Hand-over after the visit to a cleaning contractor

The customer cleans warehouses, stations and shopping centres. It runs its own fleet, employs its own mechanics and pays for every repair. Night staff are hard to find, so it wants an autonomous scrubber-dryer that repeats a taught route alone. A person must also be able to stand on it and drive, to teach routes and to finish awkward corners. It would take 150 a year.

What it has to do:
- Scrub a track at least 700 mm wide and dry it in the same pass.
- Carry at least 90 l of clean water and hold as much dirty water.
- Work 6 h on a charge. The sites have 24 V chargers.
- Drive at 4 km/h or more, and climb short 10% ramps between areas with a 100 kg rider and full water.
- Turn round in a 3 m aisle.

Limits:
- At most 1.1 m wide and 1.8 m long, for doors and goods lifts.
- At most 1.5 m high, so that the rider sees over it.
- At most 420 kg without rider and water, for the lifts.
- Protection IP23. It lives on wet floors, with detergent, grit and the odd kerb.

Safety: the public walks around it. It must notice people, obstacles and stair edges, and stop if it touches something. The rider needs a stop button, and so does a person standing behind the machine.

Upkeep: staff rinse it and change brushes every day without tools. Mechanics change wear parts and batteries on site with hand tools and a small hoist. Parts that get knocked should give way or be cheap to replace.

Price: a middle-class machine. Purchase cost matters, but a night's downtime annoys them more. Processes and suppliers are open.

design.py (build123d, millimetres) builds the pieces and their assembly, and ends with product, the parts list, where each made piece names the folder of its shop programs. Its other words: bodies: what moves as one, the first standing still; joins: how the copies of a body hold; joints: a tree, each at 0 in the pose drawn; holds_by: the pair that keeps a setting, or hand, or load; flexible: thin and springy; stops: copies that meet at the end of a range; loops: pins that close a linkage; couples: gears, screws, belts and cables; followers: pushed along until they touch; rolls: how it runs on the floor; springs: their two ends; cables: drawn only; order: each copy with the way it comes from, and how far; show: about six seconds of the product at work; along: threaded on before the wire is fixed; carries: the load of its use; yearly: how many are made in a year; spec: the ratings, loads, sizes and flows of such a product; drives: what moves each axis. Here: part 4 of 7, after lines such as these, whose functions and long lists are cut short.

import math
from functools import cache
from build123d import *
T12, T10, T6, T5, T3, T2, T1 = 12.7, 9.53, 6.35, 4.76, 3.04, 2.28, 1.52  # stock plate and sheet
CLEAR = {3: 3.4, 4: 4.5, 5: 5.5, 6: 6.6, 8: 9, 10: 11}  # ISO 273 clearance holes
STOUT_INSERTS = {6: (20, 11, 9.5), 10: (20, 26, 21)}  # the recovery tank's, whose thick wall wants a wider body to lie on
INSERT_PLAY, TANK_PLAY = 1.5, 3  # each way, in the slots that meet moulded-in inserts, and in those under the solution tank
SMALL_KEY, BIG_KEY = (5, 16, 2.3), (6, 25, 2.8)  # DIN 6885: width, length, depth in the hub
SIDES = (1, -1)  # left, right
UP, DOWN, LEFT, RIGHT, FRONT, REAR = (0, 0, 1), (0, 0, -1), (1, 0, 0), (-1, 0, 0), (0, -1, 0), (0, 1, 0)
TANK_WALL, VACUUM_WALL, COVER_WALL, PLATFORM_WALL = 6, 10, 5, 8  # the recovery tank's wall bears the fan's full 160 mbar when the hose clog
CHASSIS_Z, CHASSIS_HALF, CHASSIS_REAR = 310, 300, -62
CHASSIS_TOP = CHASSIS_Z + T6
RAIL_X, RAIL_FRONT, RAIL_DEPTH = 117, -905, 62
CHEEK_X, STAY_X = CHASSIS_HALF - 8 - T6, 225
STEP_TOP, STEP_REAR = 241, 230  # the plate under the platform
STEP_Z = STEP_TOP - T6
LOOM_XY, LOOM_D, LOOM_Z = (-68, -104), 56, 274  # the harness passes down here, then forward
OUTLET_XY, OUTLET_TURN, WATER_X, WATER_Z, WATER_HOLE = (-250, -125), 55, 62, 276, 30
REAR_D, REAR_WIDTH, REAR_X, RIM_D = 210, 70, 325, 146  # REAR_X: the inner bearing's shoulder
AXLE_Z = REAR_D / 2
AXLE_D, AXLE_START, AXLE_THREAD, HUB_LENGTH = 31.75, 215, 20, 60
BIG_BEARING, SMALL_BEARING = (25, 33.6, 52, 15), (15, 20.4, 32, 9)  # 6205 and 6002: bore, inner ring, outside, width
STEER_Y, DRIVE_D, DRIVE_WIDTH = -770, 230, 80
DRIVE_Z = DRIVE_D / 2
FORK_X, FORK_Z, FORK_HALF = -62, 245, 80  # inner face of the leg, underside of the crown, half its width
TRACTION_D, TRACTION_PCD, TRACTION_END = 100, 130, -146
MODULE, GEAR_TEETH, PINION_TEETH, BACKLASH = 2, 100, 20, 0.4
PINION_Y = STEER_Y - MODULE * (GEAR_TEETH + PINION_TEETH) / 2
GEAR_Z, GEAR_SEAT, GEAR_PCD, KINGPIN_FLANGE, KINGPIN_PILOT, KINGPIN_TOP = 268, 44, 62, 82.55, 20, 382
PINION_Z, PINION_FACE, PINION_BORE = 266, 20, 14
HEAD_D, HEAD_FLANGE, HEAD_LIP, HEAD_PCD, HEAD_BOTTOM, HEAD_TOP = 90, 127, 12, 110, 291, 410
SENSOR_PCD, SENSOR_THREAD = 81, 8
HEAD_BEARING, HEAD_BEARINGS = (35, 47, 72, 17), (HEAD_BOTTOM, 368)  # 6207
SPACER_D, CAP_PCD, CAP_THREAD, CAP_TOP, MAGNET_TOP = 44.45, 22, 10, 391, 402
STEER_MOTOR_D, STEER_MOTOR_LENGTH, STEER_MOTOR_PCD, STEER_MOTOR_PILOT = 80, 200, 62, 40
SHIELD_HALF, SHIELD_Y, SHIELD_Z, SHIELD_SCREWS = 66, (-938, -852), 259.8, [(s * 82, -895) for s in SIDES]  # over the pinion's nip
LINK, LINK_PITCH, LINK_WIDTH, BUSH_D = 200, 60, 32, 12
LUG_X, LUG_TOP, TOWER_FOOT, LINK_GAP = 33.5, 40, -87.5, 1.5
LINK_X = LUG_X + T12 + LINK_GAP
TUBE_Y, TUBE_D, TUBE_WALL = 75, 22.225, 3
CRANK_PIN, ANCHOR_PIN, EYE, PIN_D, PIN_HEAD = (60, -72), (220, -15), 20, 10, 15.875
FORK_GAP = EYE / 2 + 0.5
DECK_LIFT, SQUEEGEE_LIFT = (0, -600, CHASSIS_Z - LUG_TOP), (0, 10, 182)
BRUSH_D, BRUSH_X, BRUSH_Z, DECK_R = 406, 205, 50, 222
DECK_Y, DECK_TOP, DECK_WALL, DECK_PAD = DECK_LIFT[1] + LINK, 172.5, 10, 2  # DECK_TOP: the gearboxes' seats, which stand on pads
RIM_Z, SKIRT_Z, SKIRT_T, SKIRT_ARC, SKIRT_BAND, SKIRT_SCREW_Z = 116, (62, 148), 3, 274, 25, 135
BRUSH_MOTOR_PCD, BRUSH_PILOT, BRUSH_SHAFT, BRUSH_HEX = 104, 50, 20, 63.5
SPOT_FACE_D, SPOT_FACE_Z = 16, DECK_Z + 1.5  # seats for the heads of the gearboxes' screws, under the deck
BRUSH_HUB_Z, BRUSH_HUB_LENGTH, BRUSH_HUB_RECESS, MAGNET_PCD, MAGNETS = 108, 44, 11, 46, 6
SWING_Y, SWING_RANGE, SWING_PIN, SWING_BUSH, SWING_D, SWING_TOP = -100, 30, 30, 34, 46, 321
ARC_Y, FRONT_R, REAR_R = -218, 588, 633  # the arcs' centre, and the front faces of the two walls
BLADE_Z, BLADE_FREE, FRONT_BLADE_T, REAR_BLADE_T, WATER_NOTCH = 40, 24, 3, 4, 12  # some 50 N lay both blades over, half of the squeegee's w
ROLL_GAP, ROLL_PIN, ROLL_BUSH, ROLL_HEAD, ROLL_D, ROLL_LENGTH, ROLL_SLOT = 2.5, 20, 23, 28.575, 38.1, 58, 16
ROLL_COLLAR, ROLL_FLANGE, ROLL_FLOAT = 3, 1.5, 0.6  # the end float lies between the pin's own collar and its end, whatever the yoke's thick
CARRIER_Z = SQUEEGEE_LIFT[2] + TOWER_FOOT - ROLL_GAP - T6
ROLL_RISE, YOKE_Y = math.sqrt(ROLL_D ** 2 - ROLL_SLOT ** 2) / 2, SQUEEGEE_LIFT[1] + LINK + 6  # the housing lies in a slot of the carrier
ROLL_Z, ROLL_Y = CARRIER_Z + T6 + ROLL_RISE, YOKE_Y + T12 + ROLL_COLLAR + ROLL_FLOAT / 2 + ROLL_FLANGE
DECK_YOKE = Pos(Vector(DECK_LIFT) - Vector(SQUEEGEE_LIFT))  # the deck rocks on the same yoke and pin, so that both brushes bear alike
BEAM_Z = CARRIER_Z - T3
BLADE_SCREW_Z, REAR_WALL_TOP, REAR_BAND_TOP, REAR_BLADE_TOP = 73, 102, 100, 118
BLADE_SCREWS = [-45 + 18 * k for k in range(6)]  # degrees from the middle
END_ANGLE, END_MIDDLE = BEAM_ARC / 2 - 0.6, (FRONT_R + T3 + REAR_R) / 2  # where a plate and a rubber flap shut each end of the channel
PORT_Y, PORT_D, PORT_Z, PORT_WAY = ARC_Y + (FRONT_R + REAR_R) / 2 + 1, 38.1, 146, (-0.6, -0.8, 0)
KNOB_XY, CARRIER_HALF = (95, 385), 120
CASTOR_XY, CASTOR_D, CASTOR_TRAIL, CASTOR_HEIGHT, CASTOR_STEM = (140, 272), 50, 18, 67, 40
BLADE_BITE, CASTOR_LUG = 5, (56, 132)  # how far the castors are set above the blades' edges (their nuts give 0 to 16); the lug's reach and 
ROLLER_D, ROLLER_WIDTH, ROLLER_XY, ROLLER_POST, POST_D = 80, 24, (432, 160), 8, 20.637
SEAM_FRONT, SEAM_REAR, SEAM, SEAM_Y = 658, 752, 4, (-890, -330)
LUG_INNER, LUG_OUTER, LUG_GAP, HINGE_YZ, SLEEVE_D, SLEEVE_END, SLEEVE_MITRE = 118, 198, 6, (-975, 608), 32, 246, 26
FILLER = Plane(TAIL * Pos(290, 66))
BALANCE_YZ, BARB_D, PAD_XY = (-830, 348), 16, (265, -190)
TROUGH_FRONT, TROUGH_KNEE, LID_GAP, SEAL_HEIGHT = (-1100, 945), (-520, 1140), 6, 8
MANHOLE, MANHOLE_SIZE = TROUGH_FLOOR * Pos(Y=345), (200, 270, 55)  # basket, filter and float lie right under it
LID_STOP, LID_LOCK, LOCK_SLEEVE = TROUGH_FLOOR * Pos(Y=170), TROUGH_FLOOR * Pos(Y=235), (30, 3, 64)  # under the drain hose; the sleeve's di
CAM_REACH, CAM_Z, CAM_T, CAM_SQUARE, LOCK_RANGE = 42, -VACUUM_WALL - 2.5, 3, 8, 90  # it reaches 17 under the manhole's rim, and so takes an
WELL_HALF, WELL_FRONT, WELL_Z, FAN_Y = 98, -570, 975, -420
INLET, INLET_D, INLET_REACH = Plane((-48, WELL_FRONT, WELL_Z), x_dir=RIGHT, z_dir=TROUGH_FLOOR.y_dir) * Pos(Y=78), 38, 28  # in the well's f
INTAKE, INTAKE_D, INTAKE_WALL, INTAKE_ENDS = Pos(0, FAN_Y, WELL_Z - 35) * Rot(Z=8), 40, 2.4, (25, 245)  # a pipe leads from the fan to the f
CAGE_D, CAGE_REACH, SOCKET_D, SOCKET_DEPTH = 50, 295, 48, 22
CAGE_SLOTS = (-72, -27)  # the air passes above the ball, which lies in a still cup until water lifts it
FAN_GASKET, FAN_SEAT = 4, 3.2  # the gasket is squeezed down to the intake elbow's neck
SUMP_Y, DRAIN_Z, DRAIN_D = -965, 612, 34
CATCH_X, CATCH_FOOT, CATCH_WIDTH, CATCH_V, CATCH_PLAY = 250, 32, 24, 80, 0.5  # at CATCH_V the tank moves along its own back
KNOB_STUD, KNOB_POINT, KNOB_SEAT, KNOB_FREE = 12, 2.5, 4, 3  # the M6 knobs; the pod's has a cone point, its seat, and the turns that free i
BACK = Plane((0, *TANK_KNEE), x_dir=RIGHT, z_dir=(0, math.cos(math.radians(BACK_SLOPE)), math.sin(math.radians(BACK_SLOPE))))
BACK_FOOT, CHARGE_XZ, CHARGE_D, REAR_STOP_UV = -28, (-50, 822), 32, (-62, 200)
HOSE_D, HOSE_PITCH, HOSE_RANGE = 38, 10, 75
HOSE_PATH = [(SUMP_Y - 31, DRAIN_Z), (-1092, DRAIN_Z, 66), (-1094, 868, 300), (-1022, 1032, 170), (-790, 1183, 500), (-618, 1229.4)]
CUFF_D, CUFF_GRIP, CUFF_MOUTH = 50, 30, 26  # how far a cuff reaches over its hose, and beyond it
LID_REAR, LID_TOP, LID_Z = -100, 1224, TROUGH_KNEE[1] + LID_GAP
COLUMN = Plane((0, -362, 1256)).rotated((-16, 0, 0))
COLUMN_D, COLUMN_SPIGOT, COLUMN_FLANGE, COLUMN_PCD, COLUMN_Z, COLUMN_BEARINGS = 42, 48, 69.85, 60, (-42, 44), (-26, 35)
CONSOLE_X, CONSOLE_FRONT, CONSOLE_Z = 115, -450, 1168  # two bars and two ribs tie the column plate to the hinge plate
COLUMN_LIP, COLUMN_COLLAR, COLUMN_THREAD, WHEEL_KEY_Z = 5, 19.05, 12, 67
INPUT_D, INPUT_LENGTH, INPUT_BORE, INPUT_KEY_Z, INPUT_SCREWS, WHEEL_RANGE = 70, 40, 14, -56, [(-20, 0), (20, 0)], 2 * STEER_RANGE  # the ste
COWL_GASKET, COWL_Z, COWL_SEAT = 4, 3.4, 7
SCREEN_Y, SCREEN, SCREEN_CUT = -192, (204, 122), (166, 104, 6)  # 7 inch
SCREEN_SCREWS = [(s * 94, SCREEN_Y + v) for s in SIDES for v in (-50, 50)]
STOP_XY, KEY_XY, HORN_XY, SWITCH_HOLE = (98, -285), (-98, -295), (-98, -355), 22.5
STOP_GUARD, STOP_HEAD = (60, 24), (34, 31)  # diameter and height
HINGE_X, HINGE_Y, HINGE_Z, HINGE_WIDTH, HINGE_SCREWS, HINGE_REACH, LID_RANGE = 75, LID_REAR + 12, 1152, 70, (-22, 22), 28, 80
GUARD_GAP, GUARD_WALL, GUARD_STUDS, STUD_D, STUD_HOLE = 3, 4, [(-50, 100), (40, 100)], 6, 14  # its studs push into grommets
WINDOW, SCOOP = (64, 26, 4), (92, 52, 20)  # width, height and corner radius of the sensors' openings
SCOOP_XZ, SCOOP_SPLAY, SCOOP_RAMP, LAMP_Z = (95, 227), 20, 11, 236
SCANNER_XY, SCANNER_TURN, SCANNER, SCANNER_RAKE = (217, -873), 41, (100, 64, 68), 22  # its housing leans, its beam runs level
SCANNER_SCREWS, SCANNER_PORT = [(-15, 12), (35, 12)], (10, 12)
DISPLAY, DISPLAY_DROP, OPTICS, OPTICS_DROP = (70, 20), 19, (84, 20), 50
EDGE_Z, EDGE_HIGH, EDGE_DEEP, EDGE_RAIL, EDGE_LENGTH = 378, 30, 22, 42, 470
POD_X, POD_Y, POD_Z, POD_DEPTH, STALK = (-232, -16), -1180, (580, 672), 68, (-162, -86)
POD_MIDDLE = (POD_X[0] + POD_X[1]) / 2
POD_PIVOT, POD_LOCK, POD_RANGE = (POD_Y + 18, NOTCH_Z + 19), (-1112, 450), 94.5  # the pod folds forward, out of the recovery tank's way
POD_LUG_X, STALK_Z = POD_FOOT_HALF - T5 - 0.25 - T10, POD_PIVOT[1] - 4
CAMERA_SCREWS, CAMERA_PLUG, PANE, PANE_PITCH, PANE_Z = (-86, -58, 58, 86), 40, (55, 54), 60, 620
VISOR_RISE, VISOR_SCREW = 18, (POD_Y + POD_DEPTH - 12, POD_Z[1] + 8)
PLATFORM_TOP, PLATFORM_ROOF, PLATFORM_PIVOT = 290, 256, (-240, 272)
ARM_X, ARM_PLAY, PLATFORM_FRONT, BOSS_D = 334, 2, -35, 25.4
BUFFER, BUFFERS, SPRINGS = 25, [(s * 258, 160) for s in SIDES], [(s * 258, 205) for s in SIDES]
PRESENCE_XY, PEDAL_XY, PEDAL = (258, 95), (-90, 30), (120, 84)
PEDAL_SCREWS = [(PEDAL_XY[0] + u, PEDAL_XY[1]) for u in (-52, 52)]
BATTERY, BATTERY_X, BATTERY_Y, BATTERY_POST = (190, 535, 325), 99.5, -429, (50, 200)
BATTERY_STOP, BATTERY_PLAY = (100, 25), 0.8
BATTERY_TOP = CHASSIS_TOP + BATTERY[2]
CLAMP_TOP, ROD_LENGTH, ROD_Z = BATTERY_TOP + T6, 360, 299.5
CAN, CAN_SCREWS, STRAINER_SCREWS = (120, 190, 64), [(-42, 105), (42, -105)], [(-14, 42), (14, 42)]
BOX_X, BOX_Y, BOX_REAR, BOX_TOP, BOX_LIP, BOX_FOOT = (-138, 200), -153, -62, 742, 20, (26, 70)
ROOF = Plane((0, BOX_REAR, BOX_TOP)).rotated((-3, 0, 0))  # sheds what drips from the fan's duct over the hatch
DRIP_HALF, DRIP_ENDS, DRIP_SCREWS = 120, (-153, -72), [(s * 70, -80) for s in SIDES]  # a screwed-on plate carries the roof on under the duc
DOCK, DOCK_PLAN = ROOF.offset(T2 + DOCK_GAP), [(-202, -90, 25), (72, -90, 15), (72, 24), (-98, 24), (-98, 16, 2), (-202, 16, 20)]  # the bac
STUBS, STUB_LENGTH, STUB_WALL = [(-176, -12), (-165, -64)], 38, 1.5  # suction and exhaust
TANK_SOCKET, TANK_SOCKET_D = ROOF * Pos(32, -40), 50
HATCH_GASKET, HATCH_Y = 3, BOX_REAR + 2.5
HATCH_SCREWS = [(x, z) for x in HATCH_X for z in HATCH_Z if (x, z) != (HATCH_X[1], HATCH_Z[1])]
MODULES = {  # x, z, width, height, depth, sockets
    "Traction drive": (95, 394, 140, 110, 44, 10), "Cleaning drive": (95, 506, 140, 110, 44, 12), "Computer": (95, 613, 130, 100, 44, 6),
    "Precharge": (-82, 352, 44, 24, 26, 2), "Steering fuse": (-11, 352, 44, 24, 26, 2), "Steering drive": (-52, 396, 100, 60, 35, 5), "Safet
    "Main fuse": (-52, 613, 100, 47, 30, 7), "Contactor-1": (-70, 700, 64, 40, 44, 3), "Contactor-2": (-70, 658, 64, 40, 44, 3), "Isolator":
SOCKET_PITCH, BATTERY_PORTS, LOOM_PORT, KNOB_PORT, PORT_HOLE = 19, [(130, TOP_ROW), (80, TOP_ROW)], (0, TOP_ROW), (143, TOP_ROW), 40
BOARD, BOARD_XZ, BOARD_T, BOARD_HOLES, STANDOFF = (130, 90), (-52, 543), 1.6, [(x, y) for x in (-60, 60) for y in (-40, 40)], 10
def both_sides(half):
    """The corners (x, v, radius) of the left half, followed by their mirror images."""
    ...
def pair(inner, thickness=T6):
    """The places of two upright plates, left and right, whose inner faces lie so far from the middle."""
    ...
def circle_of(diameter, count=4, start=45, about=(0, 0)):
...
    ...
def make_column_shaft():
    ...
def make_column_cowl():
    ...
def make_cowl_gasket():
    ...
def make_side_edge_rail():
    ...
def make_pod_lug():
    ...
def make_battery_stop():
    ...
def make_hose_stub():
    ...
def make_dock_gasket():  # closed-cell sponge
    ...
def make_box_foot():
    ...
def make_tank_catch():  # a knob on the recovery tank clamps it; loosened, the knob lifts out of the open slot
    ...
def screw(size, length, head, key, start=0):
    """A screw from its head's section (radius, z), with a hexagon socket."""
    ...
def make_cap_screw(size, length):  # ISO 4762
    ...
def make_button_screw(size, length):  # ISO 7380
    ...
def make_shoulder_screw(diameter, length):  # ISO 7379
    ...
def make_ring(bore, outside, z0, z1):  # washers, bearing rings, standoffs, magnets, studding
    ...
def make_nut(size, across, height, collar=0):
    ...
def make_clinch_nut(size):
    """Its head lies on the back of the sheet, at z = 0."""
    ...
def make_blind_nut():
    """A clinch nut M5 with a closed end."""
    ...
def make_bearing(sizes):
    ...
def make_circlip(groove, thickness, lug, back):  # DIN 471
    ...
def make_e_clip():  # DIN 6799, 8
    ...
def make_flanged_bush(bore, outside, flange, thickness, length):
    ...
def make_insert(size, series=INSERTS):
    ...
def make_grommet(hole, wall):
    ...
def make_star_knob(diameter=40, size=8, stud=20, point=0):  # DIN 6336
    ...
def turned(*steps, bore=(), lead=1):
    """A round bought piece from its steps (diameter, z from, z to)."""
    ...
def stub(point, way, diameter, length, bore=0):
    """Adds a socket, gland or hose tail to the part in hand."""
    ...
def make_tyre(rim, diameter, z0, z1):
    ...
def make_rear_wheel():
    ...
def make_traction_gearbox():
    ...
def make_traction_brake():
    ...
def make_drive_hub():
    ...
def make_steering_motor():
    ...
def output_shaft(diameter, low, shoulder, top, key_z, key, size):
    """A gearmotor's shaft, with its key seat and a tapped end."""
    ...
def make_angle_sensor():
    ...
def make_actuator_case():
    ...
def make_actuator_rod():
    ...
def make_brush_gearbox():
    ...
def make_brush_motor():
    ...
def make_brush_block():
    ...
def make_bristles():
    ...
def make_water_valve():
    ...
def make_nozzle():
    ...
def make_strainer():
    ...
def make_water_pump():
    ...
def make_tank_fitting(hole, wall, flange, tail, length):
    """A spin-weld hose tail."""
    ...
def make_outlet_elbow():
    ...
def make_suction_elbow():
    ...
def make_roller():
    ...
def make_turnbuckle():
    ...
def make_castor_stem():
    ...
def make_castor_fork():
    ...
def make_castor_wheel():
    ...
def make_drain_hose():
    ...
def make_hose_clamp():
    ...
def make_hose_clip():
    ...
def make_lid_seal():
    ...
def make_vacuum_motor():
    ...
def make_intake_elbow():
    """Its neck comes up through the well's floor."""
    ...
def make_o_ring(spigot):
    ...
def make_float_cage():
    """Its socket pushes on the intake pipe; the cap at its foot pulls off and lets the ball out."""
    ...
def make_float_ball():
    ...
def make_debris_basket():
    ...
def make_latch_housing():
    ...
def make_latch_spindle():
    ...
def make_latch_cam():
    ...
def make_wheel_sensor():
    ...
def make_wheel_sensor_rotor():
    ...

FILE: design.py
def hinge_leaf(z0, z1, back):
    """Adds a leaf of the lid's hinge, its back so far from the axis, to the part in hand."""
    add(prism(both_sides([(HINGE_WIDTH / 2, z0, 3), (HINGE_WIDTH / 2, z1, 3)]), Plane.XZ, back - 4, back))
    holes([(u, math.copysign(HINGE_REACH, z0)) for u in HINGE_SCREWS], CLEAR[6], Plane.XZ)


def make_hinge_base():
    back = HINGE_Y - LID_REAR - T3
    with BuildPart() as base:
        hinge_leaf(-HINGE_REACH - 10, -8.5, back)
        for start in (-HINGE_WIDTH / 2, 15.2):
            stub((start, 0, 0), LEFT, 16, HINGE_WIDTH / 2 - 15.2)
            block((start, start + HINGE_WIDTH / 2 - 15.2), (-back, 0), (-14, -4))
        block((-15.2, 15.2), (-back, 0), (-16, 0), mode=Mode.SUBTRACT)
        stub((-16, 0, 0), LEFT, 8, 32)
    return base.part


def make_hinge_leaf():
    back = HINGE_Y - LID_REAR
    with BuildPart() as leaf:
        hinge_leaf(8.5, HINGE_REACH + 10, back)
        stub((-15, 0, 0), LEFT, 16, 30)
        block((-15, 15), (-back, 0), (4, 14))
        add(prism([(-6, 0), (2, 0), (2, -15), (T3 - back, -15), (T3 - back, -8)], Plane.YZ, -15, 15).moved(Rot(X=LID_RANGE)))  # meets the back panel with the lid open
        holes([(0, 0)], 8.1, Plane.YZ)
    return leaf.part


def make_screen():
    width, height, radius = SCREEN_CUT
    with BuildPart() as screen:
        block((-SCREEN[0] / 2, SCREEN[0] / 2), (-SCREEN[1] / 2, SCREEN[1] / 2), (0, 8), 10)
        fillet(screen.edges().group_by(Axis.Z)[-1], 2)
        block((1 - width / 2, width / 2 - 1), (1 - height / 2, height / 2 - 1), (-30, 0), radius)
        block((-78, 78), (-46, 46), (6, 8), mode=Mode.SUBTRACT)
        holes([(x, y - SCREEN_Y) for x, y in SCREEN_SCREWS], CLEAR[5])
        stub((0, 0, -30), DOWN, 16, 8)
    return screen.part


def make_pane(width, height, z0, z1, radius=0):
    with BuildPart() as pane:
        block((-width / 2, width / 2), (-height / 2, height / 2), (z0, z1), radius)
    return pane.part


def panel_switch(*head):
    """A 22 mm switch with the steps of its collar."""
    return turned((20, -46, -14), (22, -14, 0), *head)


def make_emergency_stop():
    """The head sits in a low, domed guard."""
    radius, height, well = STOP_GUARD[0] / 2, STOP_GUARD[1], STOP_HEAD[0] / 2 + 1.5
    with BuildPart() as stop:
        add(panel_switch())
        add(revolved([(0, 0), (radius, 0), (radius - 1, height - 9, 18), (well + 2, height, 1), (well, height, 0.5), (well, 8), (0, 8)]))
    return stop.part


def make_stop_head():
    radius, top = STOP_HEAD[0] / 2, STOP_HEAD[1]
    with BuildPart() as head:
        add(revolved([(0, 8), (9, 8), (9, 15), (radius, 15, 1.5), (radius, top, 12), (0, top)]))
    return head.part


def make_key_switch():
    with BuildPart() as switch:
        add(panel_switch((29, 0, 10), (19, 10, 16)))
        add(prism([(-4, 15), (4, 15), (4, 22, 1), (11, 26, 4), (11, 42, 6), (-11, 42, 6), (-11, 26, 4), (-4, 22, 1)], Plane.YZ, -1.2, 1.2))
    return switch.part


def make_pedal():
    with BuildPart() as pedal:
        add(make_pane(*PEDAL, 0, 6, 8))
        add(prism([(-40, 5), (40, 5), (40, 12, 4), (-40, 27, 5)], Plane.YZ, -42, 42))
        holes([(x - PEDAL_XY[0], 0) for x, _ in PEDAL_SCREWS], CLEAR[5])
    return pedal.part


def make_presence_switch():
    """Its shoulder lies under the step plate, so it needs no setting. It trips after 1.5; the platform's stops hold it at 3.8, and it has 5."""
    with BuildPart() as switch:
        add(turned((16, -34, 0), (12, 0, 20)))
        disc(9.1, 1, 9.5, mode=Mode.SUBTRACT)
        holes([(0, 0)], 7.1, start=9)
    return switch.part


def make_battery():
    width, length, height = BATTERY
    with BuildPart() as battery:
        block((-width / 2, width / 2), (-length / 2, length / 2), (0, height), 10)
        fillet(battery.edges().group_by(Axis.Z)[-1], 4)
        for end in SIDES:
            disc(26, height, height + 22, (BATTERY_POST[0], end * BATTERY_POST[1]))
    return battery.part


def make_post_cap(point, way):
    """It covers a battery's post; the cable leaves through its hole."""
    with BuildPart() as cap:
        add(turned((30, 0, 25)))
        holes([(0, 0)], 26, end=22)
        add(facing(point, way) * make_ring(0, 12, 0, 20), mode=Mode.SUBTRACT)
    return cap.part


def make_detergent_can():
    width, height, depth = CAN
    with BuildPart() as can:
        block((-width / 2, width / 2), (-height / 2, height / 2), (0, depth), 14)
        fillet(can.edges().group_by(Axis.Z)[-1], 8)
        for u, v in CAN_SCREWS:
            block((u - 12, u + 12), (v - 20, v + 12) if v > 0 else (v - 12, v + 20), (0, 4), 6)
        stub((18, height / 2, 29), REAR, 44, 14)  # the cap
        stub((-12, -height / 2, 29), FRONT, 44, 26)  # the dosing pump
        slots(CAN_SCREWS, CLEAR[6], INSERT_PLAY)
    return can.part


def make_module(name):
    _, _, width, height, depth, _ = MODULES[name]
    with BuildPart() as module:
        block((-width / 2 - 13, width / 2 + 13), (-10, 10), (0, 3), 4)
        block((-width / 2, width / 2), (-height / 2, height / 2), (0, depth - 8), 4)
        for point in sockets(name):
            disc(15, depth - 8, depth, point)
        if height >= 100:  # cooling ribs
            for k in range(-4, 5):
                block((k * width / 10 - 1.5, k * width / 10 + 1.5), (48 - height / 2, height / 2 - 6), (depth - 8, depth))
        holes([(s * (width / 2 + 7), 0) for s in SIDES], CLEAR[4])
    return module.part


def make_isolator():
    """Its knob reaches out through the hatch."""
    u, reach = MODULES["Isolator"][0] - KNOB_PORT[0], HATCH_Y - BOX_Y + 6
    with BuildPart() as isolator:
        add(make_module("Isolator"))
        disc(PORT_HOLE - 6, 10, reach, (u, 0))
        block((u - 5, u + 5), (-15, 15), (reach, reach + 18), 4)
    return isolator.part


def window_sleeve(width, height, radius):
    """Adds the rubber sleeve that holds a unit in one of the nose's openings to the part in hand."""
    add(make_pane(width + 0.8, height + 0.8, -26, -1, radius + 0.4))
    add(make_pane(width + 3, height + 3, -10, -7, radius + 1.5))  # a bead behind the wall


def window_unit(recess, eyes=()):
    """A sensor or lamp in its sleeve."""
    width, height, radius = WINDOW
    with BuildPart() as unit:
        window_sleeve(*WINDOW)
        add(make_pane(width - 4, height - 4, -1 - recess, 0, radius - 2), mode=Mode.SUBTRACT)
        for u in eyes:
            disc(16, -1 - recess, 3 - recess, (u, 0))
    return unit.part


def make_cliff_sensor():
    """It looks at the floor out of a scoop, which deepens down the chin."""
    length, width, radius = SCOOP
    ramp = Pos(Z=-12) * Rot(Y=SCOOP_RAMP)
    with BuildPart() as sensor:
        window_sleeve(*SCOOP)
        add(make_pane(length - 4, width - 4, -24, 0, radius - 2) & ramp * make_pane(2 * length, 2 * width, 0, 40), mode=Mode.SUBTRACT)
        add(ramp * Pos(X=22) * make_ring(0, 16, -1, 2))  # the lens
    return sensor.part


def make_guard_stud():
    with BuildPart() as stud:
        add(revolved([(0, -8), (2.5, -8), (2.5, 0), (5, 0), (5, 1), (STUD_D / 2, 1), (STUD_D / 2, 11), (4, 12.5), (4, 14), (2, 18), (0, 18)]))
    return stud.part


def scanner_face(side, drop):
    """The place on the scanner's raked face that lies so far under its top."""
    lean = Vector(0, SCANNER_RAKE, -SCANNER[2]).rotate(Axis.Z, -side * SCANNER_TURN) / SCANNER[2]
    return Plane(Vector(0, -SCANNER[1] / 2) + lean * drop, x_dir=LEFT, z_dir=(0, -1, -lean.Y)).location


def make_scanner(side):
    width, depth, height = SCANNER
    lean = Vector(0, SCANNER_RAKE, -height).rotate(Axis.Z, -side * SCANNER_TURN)
    screws = [(side * u, v) for u, v in SCANNER_SCREWS]
    with BuildPart() as scanner:
        with BuildSketch():
            RectangleRounded(width, depth, 6)
        extrude(amount=lean.length, dir=lean.normalized())
        fillet(scanner.edges().group_by(Axis.Z)[0], 3)
        add(scanner_face(side, DISPLAY_DROP) * make_pane(*DISPLAY, -1.5, 1), mode=Mode.SUBTRACT)
        add(scanner_face(side, OPTICS_DROP) * make_pane(*OPTICS, -1, 1, 3), mode=Mode.SUBTRACT)  # the beam's dark window
        holes(screws, CLEAR[6])
        holes(screws, 11, end=-6)
    return scanner.part

def make_contact_edge(radius):
    back, half, arc = radius + T3, EDGE_HIGH / 2, math.degrees(EDGE_LENGTH / radius)
    with BuildPart() as edge:
        with BuildSketch(Plane.XZ.rotated((0, 0, 90 - arc / 2))):
            add(outline([(back, -half), (back + EDGE_DEEP, 2 - half, 9), (back + EDGE_DEEP, half - 2, 9), (back, half), (back, 5.5), (back + 4.5, 5.5), (back + 4.5, -5.5), (back, -5.5)]))
            with Locations((back + 13, 0)):
                RectangleRounded(11, 18, 5, mode=Mode.SUBTRACT)
        revolve(axis=Axis.Z, revolution_arc=arc)
    return edge.part


def make_camera():
    top = POD_Z[1] - T2 - PANE_Z
    with BuildPart() as camera:
        block((-96, 96), (-34, top), (-40, 0), 6)
        for k in (-1, 0, 1):
            add(make_pane(*PANE, -2, 0, 3).moved(Pos(X=k * PANE_PITCH)), mode=Mode.SUBTRACT)
        holes([(u, T6 - 20) for u in CAMERA_SCREWS], 5, Plane.XZ, -top, 9 - top)
        stub((0, -34, -24), FRONT, 12, 10)
    return camera.part


def make_camera_plug():
    with BuildPart() as body:
        add(turned((15, 2, CAMERA_PLUG), lead=0.5))
        holes([(0, 0)], 12, end=10)
    return body.part


# ================================================================ where the copies stand
def either_side(x, y, z, outward=1):
    """A place on the left and on the right, facing outward or inward."""
    return [facing((s * x, y, z), (s * outward, 0, 0)) for s in SIDES]


def lifted(places, height):
    """The places, each moved along its own z axis."""
    return [place * Pos(Z=height) for place in places]


def behind(places, depth):
    """The places of the nuts for screws whose heads lie that far before them."""
    return [place * FLIP for place in lifted(places, -depth)]


FLIP = Rot(X=180)
STEER, PINION = Pos(Y=STEER_Y), Pos(Y=PINION_Y) * Rot(Z=180 / PINION_TEETH)
TRACTION = facing((0, STEER_Y, DRIVE_Z), LEFT)
HUBS, ARMS = either_side(REAR_X, 0, AXLE_Z), either_side(ARM_X - ARM_PLAY, *PLATFORM_PIVOT)
HUB_BEARINGS = [hub * Pos(Z=z) for hub in HUBS for z in (0, HUB_LENGTH - BIG_BEARING[3])]
LIFTS = [Pos(DECK_LIFT), Pos(SQUEEGEE_LIFT)]
PIVOTS = [lift * facing((s * (LUG_X + T12), y, z), (s, 0, 0)) for lift in LIFTS for z in (0, -LINK_PITCH) for s in SIDES for y in (0, LINK)]
LINK_PIVOTS, EYE_PIVOTS = PIVOTS[:12], PIVOTS[12:]  # the squeegee's lower links are turnbuckles, which set the blades' pitch
PINS = [lift * facing((0, *p), LEFT) for lift in LIFTS for p in (ANCHOR_PIN, CRANK_PIN)]
GEARMOTORS = [Pos(BRUSH_X, DECK_Y, DECK_TOP), Pos(-BRUSH_X, DECK_Y, DECK_TOP)]
ARC = Pos(Y=ARC_Y)
KNOBS = [Pos(s * KNOB_XY[0], KNOB_XY[1]) for s in SIDES]
POSTS = [Pos(s * ROLLER_XY[0], ROLLER_XY[1], CARRIER_Z) for s in SIDES]
CASTORS = [Pos(s * CASTOR_XY[0], CASTOR_XY[1], BLADE_Z + BLADE_BITE) for s in SIDES]
CASTOR_AXLES = [place * facing((0, CASTOR_TRAIL, CASTOR_D / 2), LEFT) for place in CASTORS]
ROLLERS = lifted(POSTS, ROLLER_POST)
SKIRT_PLACES = [shroud * place for shroud in SHROUDS for place in lifted(SKIRT_SCREWS, SKIRT_T + T1)]
BLADE_PLACES = [*(ARC * on_arc(FRONT_R - FRONT_BLADE_T - T1, a, BLADE_SCREW_Z) * FLIP for a in BLADE_SCREWS), *(ARC * on_arc(REAR_R + T3 + REAR_BLADE_T + T1, a, BLADE_SCREW_Z) for a in BLADE_SCREWS)]
BEAM_ENDS = [ARC * Rot(Z=-s * END_ANGLE) for s in SIDES]
FLAP_PLACES = [end * facing((s * (T3 / 2 + FRONT_BLADE_T), END_MIDDLE, BLADE_SCREW_Z), (s, 0, 0)) for s, end in zip(SIDES, BEAM_ENDS)]
CUFFS = [facing((0, *HOSE_PATH[0]), REAR), HOSE_END.location]
FAN, FLOAT_PLACE, BASKET = Pos(0, FAN_Y, WELL_Z), INTAKE * Pos(Y=-CAGE_REACH), INLET * Pos(Z=-VACUUM_WALL - INLET_REACH + 20) * FLIP
STUB_PLACES = [*(ROOF * Pos(*p, T2) for p in STUBS), *(DOCK * Pos(p) * FLIP for p in STUBS)]  # under the roof, and over the dock
SUCTION_CUFFS, EXHAUST_CUFFS = ([place * Pos(Z=-STUB_LENGTH) for place in STUB_PLACES[k::2]] for k in (0, 1))
SUCTION_CUFFS.append(INLET * Pos(Z=CUFF_GRIP + 6) * FLIP)
HINGES = [Pos(s * HINGE_X, HINGE_Y, HINGE_Z) for s in SIDES]
SWITCHES = [Pos(*p, LID_TOP) for p in (STOP_XY, KEY_XY, HORN_XY)]
STOPS = [SWITCHES[0], BACK * Pos(*REAR_STOP_UV, T3)]  # the second stop is clear of the hand wheel, for a palm
INPUT, PRESENCE = COLUMN * Pos(Z=COLUMN_Z[0]), Pos(*PRESENCE_XY, STEP_Z)
VISOR_PLACES = [facing((x, *VISOR_SCREW), way) for x, way in zip(POD_X[::-1], (LEFT, RIGHT))]
CAMERA = facing((POD_MIDDLE, POD_Y + T6, PANE_Z), FRONT)
CAMERA_PORT = CAMERA * facing((0, -34, -24), FRONT)
BATTERY_STOPS = [*(Pos(0, BATTERY_Y, CHASSIS_TOP) * place for place in pair(BATTERY_X + BATTERY[0] / 2 + BATTERY_PLAY)),
                 *(Pos(s * (BATTERY_X + 30), BATTERY_Y, CHASSIS_TOP) * Rot(Z=90) * place for s in SIDES for place in pair(BATTERY[1] / 2 + BATTERY_PLAY))]
POST_PLACES = [Pos(s * (BATTERY_X + BATTERY_POST[0]), BATTERY_Y + end * BATTERY_POST[1], BATTERY_TOP) * Rot(Z=90 + 90 * s) for s in SIDES for end in SIDES]  # the first one's cable leaves upward, the others' inward
IN_BOX = {name: BOX_FACE * Pos(-x, z) for name, (x, z, *_) in MODULES.items()}
BOARD_POSTS = [BOARD_PLACE * Pos(p) for p in BOARD_HOLES]
HINGE_PLACES = [Pos(Z=-2 * HINGE_REACH) * place for place in LEAF_PLACES]
HATCH_PLACES = [facing((x, HATCH_Y + T2, z), REAR) for x, z in HATCH_SCREWS]
MODULE_PLACES = [BOX_FACE * Pos(-x, z) for x, z in MODULE_SCREWS]
FLAP_NUTS = behind(FLAP_PLACES, FRONT_BLADE_T + T3)
BLADE_NUTS = behind(BLADE_PLACES[:6], T1 + FRONT_BLADE_T + T3) + behind(BLADE_PLACES[6:], T1 + REAR_BLADE_T + T3)
DRIP_PLACES = [ROOF * Pos(*p, T2 + T1) for p in DRIP_SCREWS]
HINGE_NUTS, VISOR_NUTS, MODULE_NUTS = behind(HINGE_PLACES, 0), behind(VISOR_PLACES, 2 * T2), behind(MODULE_PLACES, T2)
ROLLS = [ROLL, DECK_ROLL]
AXLE_ENDS = lifted(HUBS, HUB_LENGTH) + lifted(ROLLS, ROLL_LENGTH + ROLL_FLANGE + ROLL_FLOAT / 2)
POD_PIVOTS = [Pos(X=POD_MIDDLE) * place for place in either_side(POD_LUG_X + T10, *POD_PIVOT)]
CATCH_KNOBS, POD_KNOB = lifted(CATCH_INSERTS, CATCH_PLAY + T5), facing((POD_MIDDLE + POD_LUG_X + T10 + KNOB_STUD - KNOB_POINT + (6 - KNOB_SEAT) / 2, *POD_LOCK), LEFT)
CHARGE = facing((CHARGE_XZ[0], BACK_FOOT + T3, CHARGE_XZ[1]), REAR)

if __name__ == "__main__":
    rail, cheek, stay, axle, spacer, boss = make_rail(), make_cheek(), make_axle_stay(), make_stub_axle(), make_wheel_spacer(), make_pivot_boss()
    lug, tower, link, tube, crank, anchor, pin = make_lift_lug(), make_lift_tower(), make_lift_link(), make_cross_tube(), make_lift_crank(), make_anchor_lug(), make_actuator_pin()
    yoke, roll_pin, skirt, hub, castor_lug, beam_end, post = make_yoke(), make_roll_pin(), make_deck_skirt(), make_brush_hub(), make_castor_lug(), make_beam_end(), make_roller_post()
    sleeve, side_rail, catch, battery_stop, skirt_band, box_foot, spring = make_ear_sleeve(), make_side_edge_rail(), make_tank_catch(), make_battery_stop(), make_skirt_band(), make_box_foot(), make_platform_spring()
    bracket, platform_stop, pod_lug, flap, console_bar, hose_stub = make_nose_bracket(), make_platform_stop(), make_pod_lug(), make_end_flap(), make_console_bar(), make_hose_stub()
    m3x6, m4x8, m4x12, m6x16, m8x16, m8x20, m8x25, m8x35, m10x20 = (make_cap_screw(*size) for size in ((3, 6), (4, 8), (4, 12), (6, 16), (8, 16), (8, 20), (8, 25), (8, 35), (10, 20)))
    button5, button5x12, button5x16, button5x20, button6, button6x16, button6x25 = (make_button_screw(*size) for size in ((5, 8), (5, 12), (5, 16), (5, 20), (6, 12), (6, 16), (6, 25)))
    insert5, clinch4, clinch5, clinch6, blind_nut, contactor = make_insert(5), make_clinch_nut(4), make_clinch_nut(5), make_clinch_nut(6), make_blind_nut(), make_module("Contactor-1")
    nose_screw, small_washer = screw(6, 18.4, [(9, 0), (9, 1.6), (5, 1.6), (5, 7), (4.5, 7.6)], 5), make_ring(6.4, 12, 0, 1.6)
    up_stop, link_screw, eye_screw, roller_screw, tank_pivot, platform_pivot = (make_shoulder_screw(*size) for size in ((8, 35), (10, 10), (10, 16), (10, 25), (12, 30), (12, 40)))
    washer6, washer8, wide8, washer10 = make_ring(6.4, 18, 0, 1.6), make_ring(8.4, 16, 0, 1.6), make_ring(8.4, 24, 0, 2), make_ring(10.5, 30, 0, 2.5)
    nut8, weld_nut, panel_nut, studding = make_nut(8, 13, 6.8, 2.4), make_nut(8, 14, 6.5), make_nut(22, 27, 3), make_ring(0, 8, -ROD_LENGTH, 0)
    (big_inner, big_outer), (small_inner, small_outer) = make_bearing(BIG_BEARING), make_bearing(SMALL_BEARING)
    head_inner, head_outer = turned((HEAD_BEARING[1], 0, HEAD_BEARING[3]), bore=[(HEAD_BEARING[0], 0, HEAD_BEARING[3])], lead=1.1), make_bearing(HEAD_BEARING)[1]
    stout6, stout10 = make_insert(6, STOUT_INSERTS), make_insert(10, STOUT_INSERTS)
    insert6, insert8, e_clip, knob, roller = make_insert(6), make_insert(8), make_e_clip(), make_star_knob(), make_roller()
    link_bush, swing_bush, roll_bush = make_flanged_bush(10, BUSH_D, 18, 1, 8), make_flanged_bush(SWING_PIN, SWING_BUSH, 42, 2, 20), make_flanged_bush(ROLL_PIN, ROLL_BUSH, 30, ROLL_FLANGE, 15)
    turnbuckle, castor_stem, castor_fork, castor_wheel, nut10 = make_turnbuckle(), make_castor_stem(), make_castor_fork(), make_castor_wheel(), make_nut(10, 16, 8.4)
    small_key, big_key, big_magnet, standoff = key_shape(SMALL_KEY), key_shape(BIG_KEY), make_ring(0, 10, 0, 3), make_ring(3, 4.2, 0, STANDOFF)
    grommet, box_grommet, blank = make_grommet(LOOM_D, T6), make_grommet(PORT_HOLE, T2), turned((HAND_HOLE + 4, -COVER_WALL - 2, -COVER_WALL), (HAND_HOLE, -COVER_WALL, 0), (HAND_HOLE + 8, 0, 2), lead=0.5)
    rear_wheel, rear_tyre, case, rod = make_rear_wheel(), make_tyre(RIM_D, REAR_D, -5, REAR_WIDTH - 5), make_actuator_case(), make_actuator_rod()
    hub_top = BRUSH_HUB_Z + BRUSH_HUB_LENGTH
    brush_shaft = output_shaft(BRUSH_SHAFT, BRUSH_HUB_Z + BRUSH_HUB_RECESS + 0.5, hub_top, DECK_TOP + 30, hub_top - 16, BIG_KEY, 8)
    gearbox, brush_motor, brush, bristles, keeper, nozzle = make_brush_gearbox(), make_brush_motor(), make_brush_block(), make_bristles(), make_ring(0, 60, -2, 0), make_nozzle()
    barb, pad = make_tank_fitting(BARB_D, TANK_WALL, 26, 13, 24), turned((10, -11, -7), (8.4, -7, 0), (30, 0, SEAM), lead=0.5)
    cuff, hose_clamp = turned((CUFF_D, -CUFF_GRIP, CUFF_MOUTH), bore=[(HOSE_D - 1, -CUFF_GRIP, 0), (DRAIN_D, 0, CUFF_MOUTH)]), make_hose_clamp()
    stub_cuff = turned((CUFF_D, -CUFF_MOUTH, CUFF_GRIP), bore=[(HOSE_D, -CUFF_MOUTH, 0), (INLET_D - 2, 0, CUFF_GRIP)])  # stretched by 5%, it grips a plain stub and still pulls off by hand
    hinge, leaf, battery, stop, stop_head = make_hinge_base(), make_hinge_leaf(), make_battery(), make_emergency_stop(), make_stop_head()
    buffer_plate, buffer = turned((BUFFER, -2, 0), (8, 0, 16), lead=0.5), make_ring(0, BUFFER, 2, BUFFER)
    plus_cap, post_cap = make_post_cap((0, 0, 20), UP), make_post_cap((0, 0, 14), LEFT)
    sonar, cliff, display, side_edge, pane = window_unit(12, (-14, 14)), make_cliff_sensor(), make_pane(*DISPLAY, -1.5, 0), make_contact_edge(SIDE_RADIUS), make_pane(*PANE, -2, 0, 3)
    small_knob, pod_pivot, dock_gasket, gland_nut, guard_stud = make_star_knob(32, 6, KNOB_STUD), make_shoulder_screw(8, 6), make_dock_gasket(), make_nut(TANK_SOCKET_D, 60, 6), make_guard_stud()
    guard_grommet = turned((STUD_HOLE + 0.8, -COVER_WALL - 2.5, -COVER_WALL), (STUD_HOLE + 0.2, -COVER_WALL, 0), (STUD_HOLE + 6, 0, GUARD_GAP - 1), bore=[(STUD_D - 0.4, -COVER_WALL - 2.5, GUARD_GAP - 1)], lead=0.5)

    assembly = Compound(children=[
        # chassis
        Pos() * make_chassis_plate(),  # Chassis plate-1
        *[place * rail for place in pair(RAIL_X)],  # Rail
        Pos() * make_cross_wall(),  # Cross wall-1
        *[place * cheek for place in pair(CHEEK_X)],  # Cheek
        *[place * stay for place in pair(STAY_X)],  # Axle stay
        Pos() * make_step_plate(),  # Step plate-1
        *[place * axle for place in HUBS],  # Stub axle
        *[place * boss for place in either_side(CHEEK_X + T6, *PLATFORM_PIVOT)],  # Pivot boss
        Pos(Y=SWING_Y) * make_swing_housing(),  # Swing housing-1
        *[place * battery_stop for place in BATTERY_STOPS],  # Battery stop
        *[place * platform_stop for place in pair(STAY_X)],  # Platform stop
        *[ARM_END * place * bracket for place in (Pos(Z=T10) * Rot(Y=180), Pos())],  # Nose bracket
        # rear wheels
        *[place * rear_wheel for place in HUBS],  # Rear wheel
        *[place * rear_tyre for place in HUBS],  # Rear tyre
        *[place * big_inner for place in HUB_BEARINGS],  # Wheel bearing inner
        *[place * big_outer for place in HUB_BEARINGS],  # Wheel bearing outer
        *[place * spacer for place in HUBS],  # Wheel spacer
        *[place * washer10 for place in AXLE_ENDS],  # Axle washer
        *[place * m10x20 for place in lifted(AXLE_ENDS, 2.5)],  # Axle screw
        # steering and traction
        STEER * make_steering_housing(),  # Steering housing-1
        *[STEER * Pos(*p, CHASSIS_TOP) * m8x20 for p in circle_of(HEAD_PCD)],  # Housing screw
        *[STEER * Pos(Z=z) * head_inner for z in HEAD_BEARINGS],  # Steering bearing inner
        *[STEER * Pos(Z=z) * head_outer for z in HEAD_BEARINGS],  # Steering bearing outer
        STEER * make_kingpin(),  # Kingpin-1
        STEER * make_kingpin_spacer(),  # Kingpin spacer-1
        STEER * make_kingpin_cap(),  # Kingpin cap-1
        *[STEER * Pos(*p, CAP_TOP) * button5x16 for p in circle_of(CAP_PCD, 3, 60)],  # Cap screw
        STEER * Pos(Z=MAGNET_TOP - 3) * make_ring(0, 6, 0, 3),  # Sensor magnet-1
        STEER * Pos(Z=HEAD_TOP) * make_angle_sensor(),  # Angle sensor-1
        *[STEER * Pos(*p, HEAD_TOP + 3) * m4x8 for p in circle_of(SENSOR_PCD)],  # Sensor screw
        STEER * make_fork(),  # Fork-1
        STEER * Pos(Z=GEAR_Z) * make_steering_gear(),  # Steering gear-1
        *[STEER * Pos(*p, FORK_Z) * FLIP * m8x35 for p in circle_of(GEAR_PCD)],  # Fork screw
        TRACTION * make_traction_gearbox(),  # Traction gearbox-1
        TRACTION * turned((TRACTION_D, TRACTION_END + 28, FORK_X)),  # Traction motor-1
        TRACTION * make_traction_brake(),  # Traction brake-1
        TRACTION * turned((44, TRACTION_END, TRACTION_END + 8)),  # Traction encoder-1
        TRACTION * make_drive_hub(),  # Drive hub-1
        TRACTION * make_tyre(168, DRIVE_D, -DRIVE_WIDTH / 2, DRIVE_WIDTH / 2),  # Drive tyre-1
        *[TRACTION * Pos(*p, FORK_X - T10) * FLIP * m8x20 for p in circle_of(TRACTION_PCD, 6, 0)],  # Traction screw
        Pos(0, PINION_Y, CHASSIS_TOP) * make_steering_motor(),  # Steering motor-1
        PINION * output_shaft(PINION_BORE, PINION_Z + 0.5, PINION_Z + PINION_FACE, CHASSIS_TOP + 20, PINION_Z + 10, SMALL_KEY, 6),  # Steering motor shaft-1
        *[Pos(*p, CHASSIS_Z) * FLIP * m6x16 for p in circle_of(STEER_MOTOR_PCD, about=(0, PINION_Y))],  # Steering motor screw
        PINION * Pos(Z=PINION_Z) * make_pinion(),  # Pinion-1
        PINION * key_place(PINION_BORE, PINION_Z + 10, SMALL_KEY) * small_key,  # Small key-1
        PINION * Pos(Z=PINION_Z - 1.6) * washer6,  # Shaft washer-1
        PINION * Pos(Z=PINION_Z - 1.6) * FLIP * button6,  # Shaft screw-1
        Pos() * make_pinion_shield(),  # Pinion shield-1
        *[Pos(*p, CHASSIS_Z - T2) * FLIP * button5 for p in SHIELD_SCREWS],  # Shield screw
        # the two lift linkages: the deck's first, then the squeegee's
        *[lift * place * lug for lift in LIFTS for place in pair(LUG_X, T12)],  # Lift lug
        *[lift * place * anchor for lift in LIFTS for place in pair(FORK_GAP)],  # Anchor lug
        *[lift * place * tower for lift in LIFTS for place in pair(LUG_X, T12)],  # Lift tower
        *[lift * Pos(Z=z) * place * link for lift, z in ((LIFTS[0], 0), (LIFTS[0], -LINK_PITCH), (LIFTS[1], 0)) for place in pair(LINK_X)],  # Lift link
        *[LIFTS[1] * Pos(Z=-LINK_PITCH) * place * turnbuckle for place in pair(LUG_X + T12 + 1, 14)],  # Turnbuckle
        *[lift * Pos(Y=TUBE_Y) * tube for lift in LIFTS],  # Cross tube
        *[lift * place * crank for lift in LIFTS for place in pair(FORK_GAP)],  # Lift crank
        *[place * link_bush for place in lifted(LINK_PIVOTS, LINK_GAP)],  # Link bush
        *[place * link_screw for place in LINK_PIVOTS[0::2]],  # Lug screw
        *[place * link_screw for place in LINK_PIVOTS[1::2]],  # Tower screw
        *[place * eye_screw for place in EYE_PIVOTS],  # Eye screw
        *[lift * ACTUATOR * case for lift in LIFTS],  # Actuator
        *[lift * ACTUATOR * rod for lift in LIFTS],  # Actuator rod
        *[place * pin for place in PINS],  # Actuator pin
        *[place * Rot(Z=90) * e_clip for place in lifted(PINS, FORK_GAP + T6 + 0.25)],  # Pin clip
        # brush deck
        Pos() * make_deck_plate(),  # Deck plate-1
        *[place * skirt for place in SHROUDS],  # Deck skirt
        *[place * skirt_band for place in SHROUDS],  # Skirt band
        *[place * button5x12 for place in SKIRT_PLACES],  # Skirt screw
        *[place * gearbox for place in GEARMOTORS],  # Brush gearbox
        GEARMOTORS[0] * brush_motor,  # Brush motor-1
        GEARMOTORS[1] * Pos(Z=104) * Rot(Y=180) * brush_motor,  # Brush motor-2
        *[place * brush_shaft for place in BRUSHES],  # Brush shaft
        *[place * Pos(*p, SPOT_FACE_Z) * FLIP * m8x25 for place in BRUSHES for p in circle_of(BRUSH_MOTOR_PCD)],  # Brush motor screw
        *[place * key_place(BRUSH_SHAFT, hub_top - 16, BIG_KEY) * big_key for place in BRUSHES],  # Big key
        *[place * hub for place in lifted(BRUSHES, BRUSH_HUB_Z)],  # Brush hub
        *[place * Pos(*p, BRUSH_HUB_Z) * big_magnet for place in BRUSHES for p in circle_of(MAGNET_PCD, MAGNETS, 0)],  # Hub magnet
        *[place * wide8 for place in lifted(BRUSHES, BRUSH_HUB_Z + BRUSH_HUB_RECESS - 2)],  # Hub washer
        *[place * FLIP * m8x20 for place in lifted(BRUSHES, BRUSH_HUB_Z + BRUSH_HUB_RECESS - 2)],  # Hub screw
        *[place * brush for place in BRUSHES],  # Brush
        *[place * bristles for place in BRUSHES],  # Bristles
        *[place * keeper for place in lifted(BRUSHES, BRUSH_HUB_Z)],  # Brush keeper
        VALVE * make_water_valve(),  # Water valve-1
        *[VALVE * Pos(*p, 3) * button5 for p in VALVE_SCREWS],  # Valve screw
        *[place * nozzle for place in NOZZLES],  # Nozzle
        # squeegee
        Pos() * make_swing_plate(),  # Swing plate-1
        Pos(Y=SWING_Y) * make_swing_pin(),  # Swing pin-1

        Pos() * make_swing_rib(),  # Swing rib-1
        *[place * swing_bush for place in (Pos(0, SWING_Y, STEP_Z), Pos(0, SWING_Y, SWING_TOP) * FLIP)],  # Swing bush
        Pos(0, SWING_Y, SWING_TOP + 2.1) * make_ring(13, 37, 0, 3),  # Swing washer-1
        Pos(0, SWING_Y, SWING_TOP + 5.1) * make_cap_screw(12, 25),  # Swing screw-1
        *[Pos(p.X, p.Y, STEP_Z) * FLIP * m8x16 for p in STOP_SCREWS],  # Swing stop
        *[Pos(p.X, p.Y, STEP_TOP) * nut8 for p in STOP_SCREWS],  # Stop nut
        *[place * yoke for place in (Pos(), DECK_YOKE)],  # Yoke
        *[place * roll_pin for place in lifted(ROLLS, YOKE_Y + T12 - ROLL_Y)],  # Roll pin
        ROLL * make_roll_housing(),  # Roll housing-1
        *[roll * place * roll_bush for roll in ROLLS for place in (Pos(), Pos(Z=ROLL_LENGTH) * FLIP)],  # Roll bush
        Pos() * make_carrier(),  # Carrier-1
        *[Pos(s * CASTOR_XY[0], CASTOR_XY[1]) * castor_lug for s in SIDES],  # Castor lug
        *[place * castor_stem for place in CASTORS],  # Castor stem
        *[place * castor_fork for place in CASTORS],  # Castor fork
        *[place * castor_wheel for place in CASTOR_AXLES],  # Castor wheel
        *[Pos(s * CASTOR_XY[0], CASTOR_XY[1], CASTOR_LUG[1] + z) * nut10 for z in (-8.4, T6) for s in SIDES],  # Castor nut
        ARC * make_beam_top(),  # Beam top-1
        ARC * make_front_wall(),  # Front wall-1
        ARC * make_rear_wall(),  # Rear wall-1
        *[place * beam_end for place in BEAM_ENDS],  # Beam end
        *[place * post for place in POSTS],  # Roller post
        Pos(0, PORT_Y, CARRIER_Z) * Rot(Z=math.degrees(math.atan2(PORT_WAY[1], PORT_WAY[0]))) * make_suction_elbow(),  # Suction elbow-1
        *[place * weld_nut for place in lifted(KNOBS, BEAM_Z - 6.5)],  # Weld nut
        ARC * make_front_blade(),  # Front blade-1
        ARC * make_rear_blade(),  # Rear blade-1
        ARC * make_front_band(),  # Front band-1
        ARC * make_rear_band(),  # Rear band-1
        *[place * button6 for place in BLADE_PLACES],  # Blade screw
        *[place * clinch6 for place in BLADE_NUTS],  # Blade nut
        *[end * Pos(X=s * (T3 + FRONT_BLADE_T) / 2) * flap for s, end in zip(SIDES, BEAM_ENDS)],  # End flap
        *[place * washer6 for place in FLAP_PLACES],  # Flap washer
        *[place * button6 for place in lifted(FLAP_PLACES, 1.6)],  # Flap screw
        *[place * clinch6 for place in FLAP_NUTS],  # Flap nut
        *[place * roller for place in lifted(ROLLERS, 0.5)],  # Roller
        *[place * roller_screw for place in ROLLERS],  # Roller screw
        *[place * washer8 for place in lifted(KNOBS, CARRIER_Z + T6)],  # Knob washer
        *[place * knob for place in lifted(KNOBS, CARRIER_Z + T6 + 1.6)],  # Star knob
        # water supply
        STRAINER * make_strainer(),  # Strainer-1
        *[place * button6x16 for place in lifted(STRAINER_INSERTS, 4)],  # Strainer screw
        CAN_PLACE * make_detergent_can(),  # Detergent can-1
        *[place * button6x16 for place in lifted(CAN_INSERTS, 4)],  # Can screw
        PROBE * turned((9, -26, -10), (17, -10, -TANK_WALL), (14.4, -TANK_WALL, 0), (22, 0, 4), (12, 4, 16), lead=0.5),  # Level probe-1
        Pos(WATER_X, PUMP_Y, WATER_Z) * make_water_pump(),  # Water pump-1
        *[Pos(*p, CHASSIS_Z - 3) * FLIP * button5 for p in PUMP_SCREWS],  # Pump screw
        # solution tank
        Pos() * make_solution_tank(),  # Solution tank-1
        *[place * insert8 for place in BODY_FOOT_INSERTS],  # Foot insert
        *[place * washer8 for place in lifted(BODY_FOOT_INSERTS, T6)],  # Tank washer
        *[place * m8x20 for place in lifted(BODY_FOOT_INSERTS, T6 + 1.6)],  # Tank screw
        *[place * insert6 for place in BAY_INSERTS],  # Bay insert
        *[place * barb for place in BALANCE_BARBS],  # Balance tail
        OUTLET * make_outlet_elbow(),  # Outlet elbow-1
        FILLER * turned((55, -14, -8), (52, -8, 0), (66, 0, 16), lead=2),  # Filler cap-1
        DRAIN_PLUG * turned((BARB_D + 2, -12, -8), (BARB_D + 1, -8, 0), (28, 0, 3)),  # Drain plug-1
        *[place * pad for place in PADS],  # Tank pad
        *[place * Rot(Z=90 + 90 * s) * sleeve for s, place in zip(SIDES, either_side(LUG_OUTER + LUG_GAP, *HINGE_YZ))],  # Ear sleeve
        # recovery tank
        Pos() * make_recovery_tank(),  # Recovery tank-1
        *[place * stout10 for place in LUG_INSERTS],  # Lug insert
        *[place * tank_pivot for place in LUG_INSERTS],  # Tank pivot
        *[place * stout6 for place in TANK_INSERTS],  # Tank insert
        *[place * insert6 for place in ROOF_INSERTS],  # Roof insert
        INLET * make_tank_fitting(INLET_D, VACUUM_WALL + INLET_REACH, 58, INLET_D, CUFF_GRIP + 6),  # Inlet tail-1
        BASKET * make_debris_basket(),  # Debris basket-1
        BASKET * BASKET_RING * make_o_ring(INLET_D),  # Basket seal-1
        *[place * stub_cuff for place in SUCTION_CUFFS],  # Suction cuff
        *[place * stub_cuff for place in EXHAUST_CUFFS],  # Exhaust cuff
        DRAIN * make_tank_fitting(DRAIN_D, VACUUM_WALL, 72, DRAIN_D, 29),  # Drain tail-1
        Pos() * make_drain_hose(),  # Drain hose-1
        *[place * cuff for place in CUFFS],  # Hose cuff
        *[place * hose_clamp for place in (CUFFS[0] * Pos(Z=8) * Rot(Z=-90), SUCTION_CUFFS[0] * Pos(Z=9), EXHAUST_CUFFS[0] * Pos(Z=9) * Rot(Z=90))],  # Hose clamp
        CUFFS[1] * turned((DRAIN_D + 1.5, 8, CUFF_MOUTH), (CUFF_D + 4, CUFF_MOUTH, CUFF_MOUTH + 24), lead=3),  # Hose cap-1
        INTAKE * make_intake_elbow(),  # Intake elbow-1
        INTAKE * Rot(X=90) * make_intake_pipe(),  # Intake pipe-1
        FLOAT_PLACE * make_float_cage(),  # Float cage-1
        FLOAT_PLACE * make_float_ball(),  # Float ball-1
        FLOAT_PLACE * CAGE_RING * make_o_ring(INTAKE_D),  # Float seal-1
        FLOAT_PLACE * make_ring(CAGE_D - 2, CAGE_D + 24, CAGE_SLOTS[0] - 2, CAGE_SLOTS[1] + 3),  # Fan filter-1
        FAN * make_fan_gasket(),  # Fan gasket-1
        FAN * Pos(Z=FAN_SEAT) * make_vacuum_motor(),  # Vacuum motor-1
        *[place * m6x16 for place in lifted(FAN_INSERTS, FAN_SEAT + 4)],  # Fan screw
        MANHOLE * make_lid_seal(),  # Lid seal-1
        Pos() * make_back_panel(),  # Back panel-1
        *[place * button6 for place in lifted(BACK_INSERTS, T3)],  # Panel screw
        *[place * clinch6 for place in HINGE_NUTS],  # Hinge nut
        CHARGE * turned((30, -68, -14), (CHARGE_D, -14, 0), (44, 0, 16)),  # Charge socket-1
        CHARGE * Pos(Z=-T3 - 5) * make_nut(CHARGE_D, 41, 5),  # Socket nut-1
        LID_STOP * turned((6, -8, 0), (20, 0, LID_GAP), lead=0.5),  # Lid stop-1
        # lid and console
        Pos() * make_lid(),  # Lid-1
        Pos() * make_hinge_plate(),  # Hinge plate-1
        CLIP * insert5,  # Console insert-1
        LID_LOCK * make_lock_sleeve(),  # Lock sleeve-1
        LID_LOCK * make_latch_housing(),  # Latch housing-1
        LID_LOCK * make_latch_spindle(),  # Latch spindle-1
        LID_LOCK * Pos(Z=LOCK_SLEEVE[1] - 3) * panel_nut,  # Latch nut-1
        LID_LOCK * make_latch_cam(),  # Latch cam-1
        LID_LOCK * Pos(Z=CAM_Z - CAM_T) * FLIP * button5,  # Latch screw-1
        *[place * hinge for place in HINGES],  # Hinge base
        *[place * leaf for place in HINGES],  # Hinge leaf
        *[place * button6x16 for place in lifted(LEAF_PLACES, 4)],  # Leaf screw
        *[place * button6 for place in lifted(HINGE_PLACES, T3 + 4)],  # Hinge screw
        CLIP * make_hose_clip(),  # Hose clip-1
        CLIP * Pos(Z=5) * button5x12,  # Clip screw-1
        COLUMN * make_column_housing(),  # Column housing-1
        COLUMN * make_column_plate(),  # Column plate-1
        COLUMN * make_front_console_rib(),  # Front console rib-1
        COLUMN * make_rear_console_rib(),  # Rear console rib-1
        *[place * console_bar for place in pair(CONSOLE_X, T5)],  # Console bar
        *[place * button5x16 for place in lifted(COLUMN_SCREWS, COLUMN_LIP)],  # Column screw
        *[COLUMN * Pos(Z=z) * small_inner for z in COLUMN_BEARINGS],  # Column bearing inner
        *[COLUMN * Pos(Z=z) * small_outer for z in COLUMN_BEARINGS],  # Column bearing outer
        COLUMN * make_column_shaft(),  # Column shaft-1
        COLUMN * Pos(Z=COLUMN_BEARINGS[0] - 1) * make_circlip(14.3, 1, 3.6, 2.2),  # Column circlip-1
        INPUT * make_wheel_sensor(),  # Wheel sensor-1
        INPUT * make_wheel_sensor_rotor(),  # Wheel sensor rotor-1
        *[INPUT * Pos(*p, -4) * FLIP * m4x12 for p in INPUT_SCREWS],  # Input screw
        COLUMN * make_cowl_gasket(),  # Cowl gasket-1
        COLUMN * make_column_cowl(),  # Column cowl-1
        *[place * button5x20 for place in lifted(COWL_PLACES, COWL_SEAT)],  # Cowl screw
        COLUMN * key_place(SMALL_BEARING[0], WHEEL_KEY_Z, SMALL_KEY) * small_key,  # Small key-2
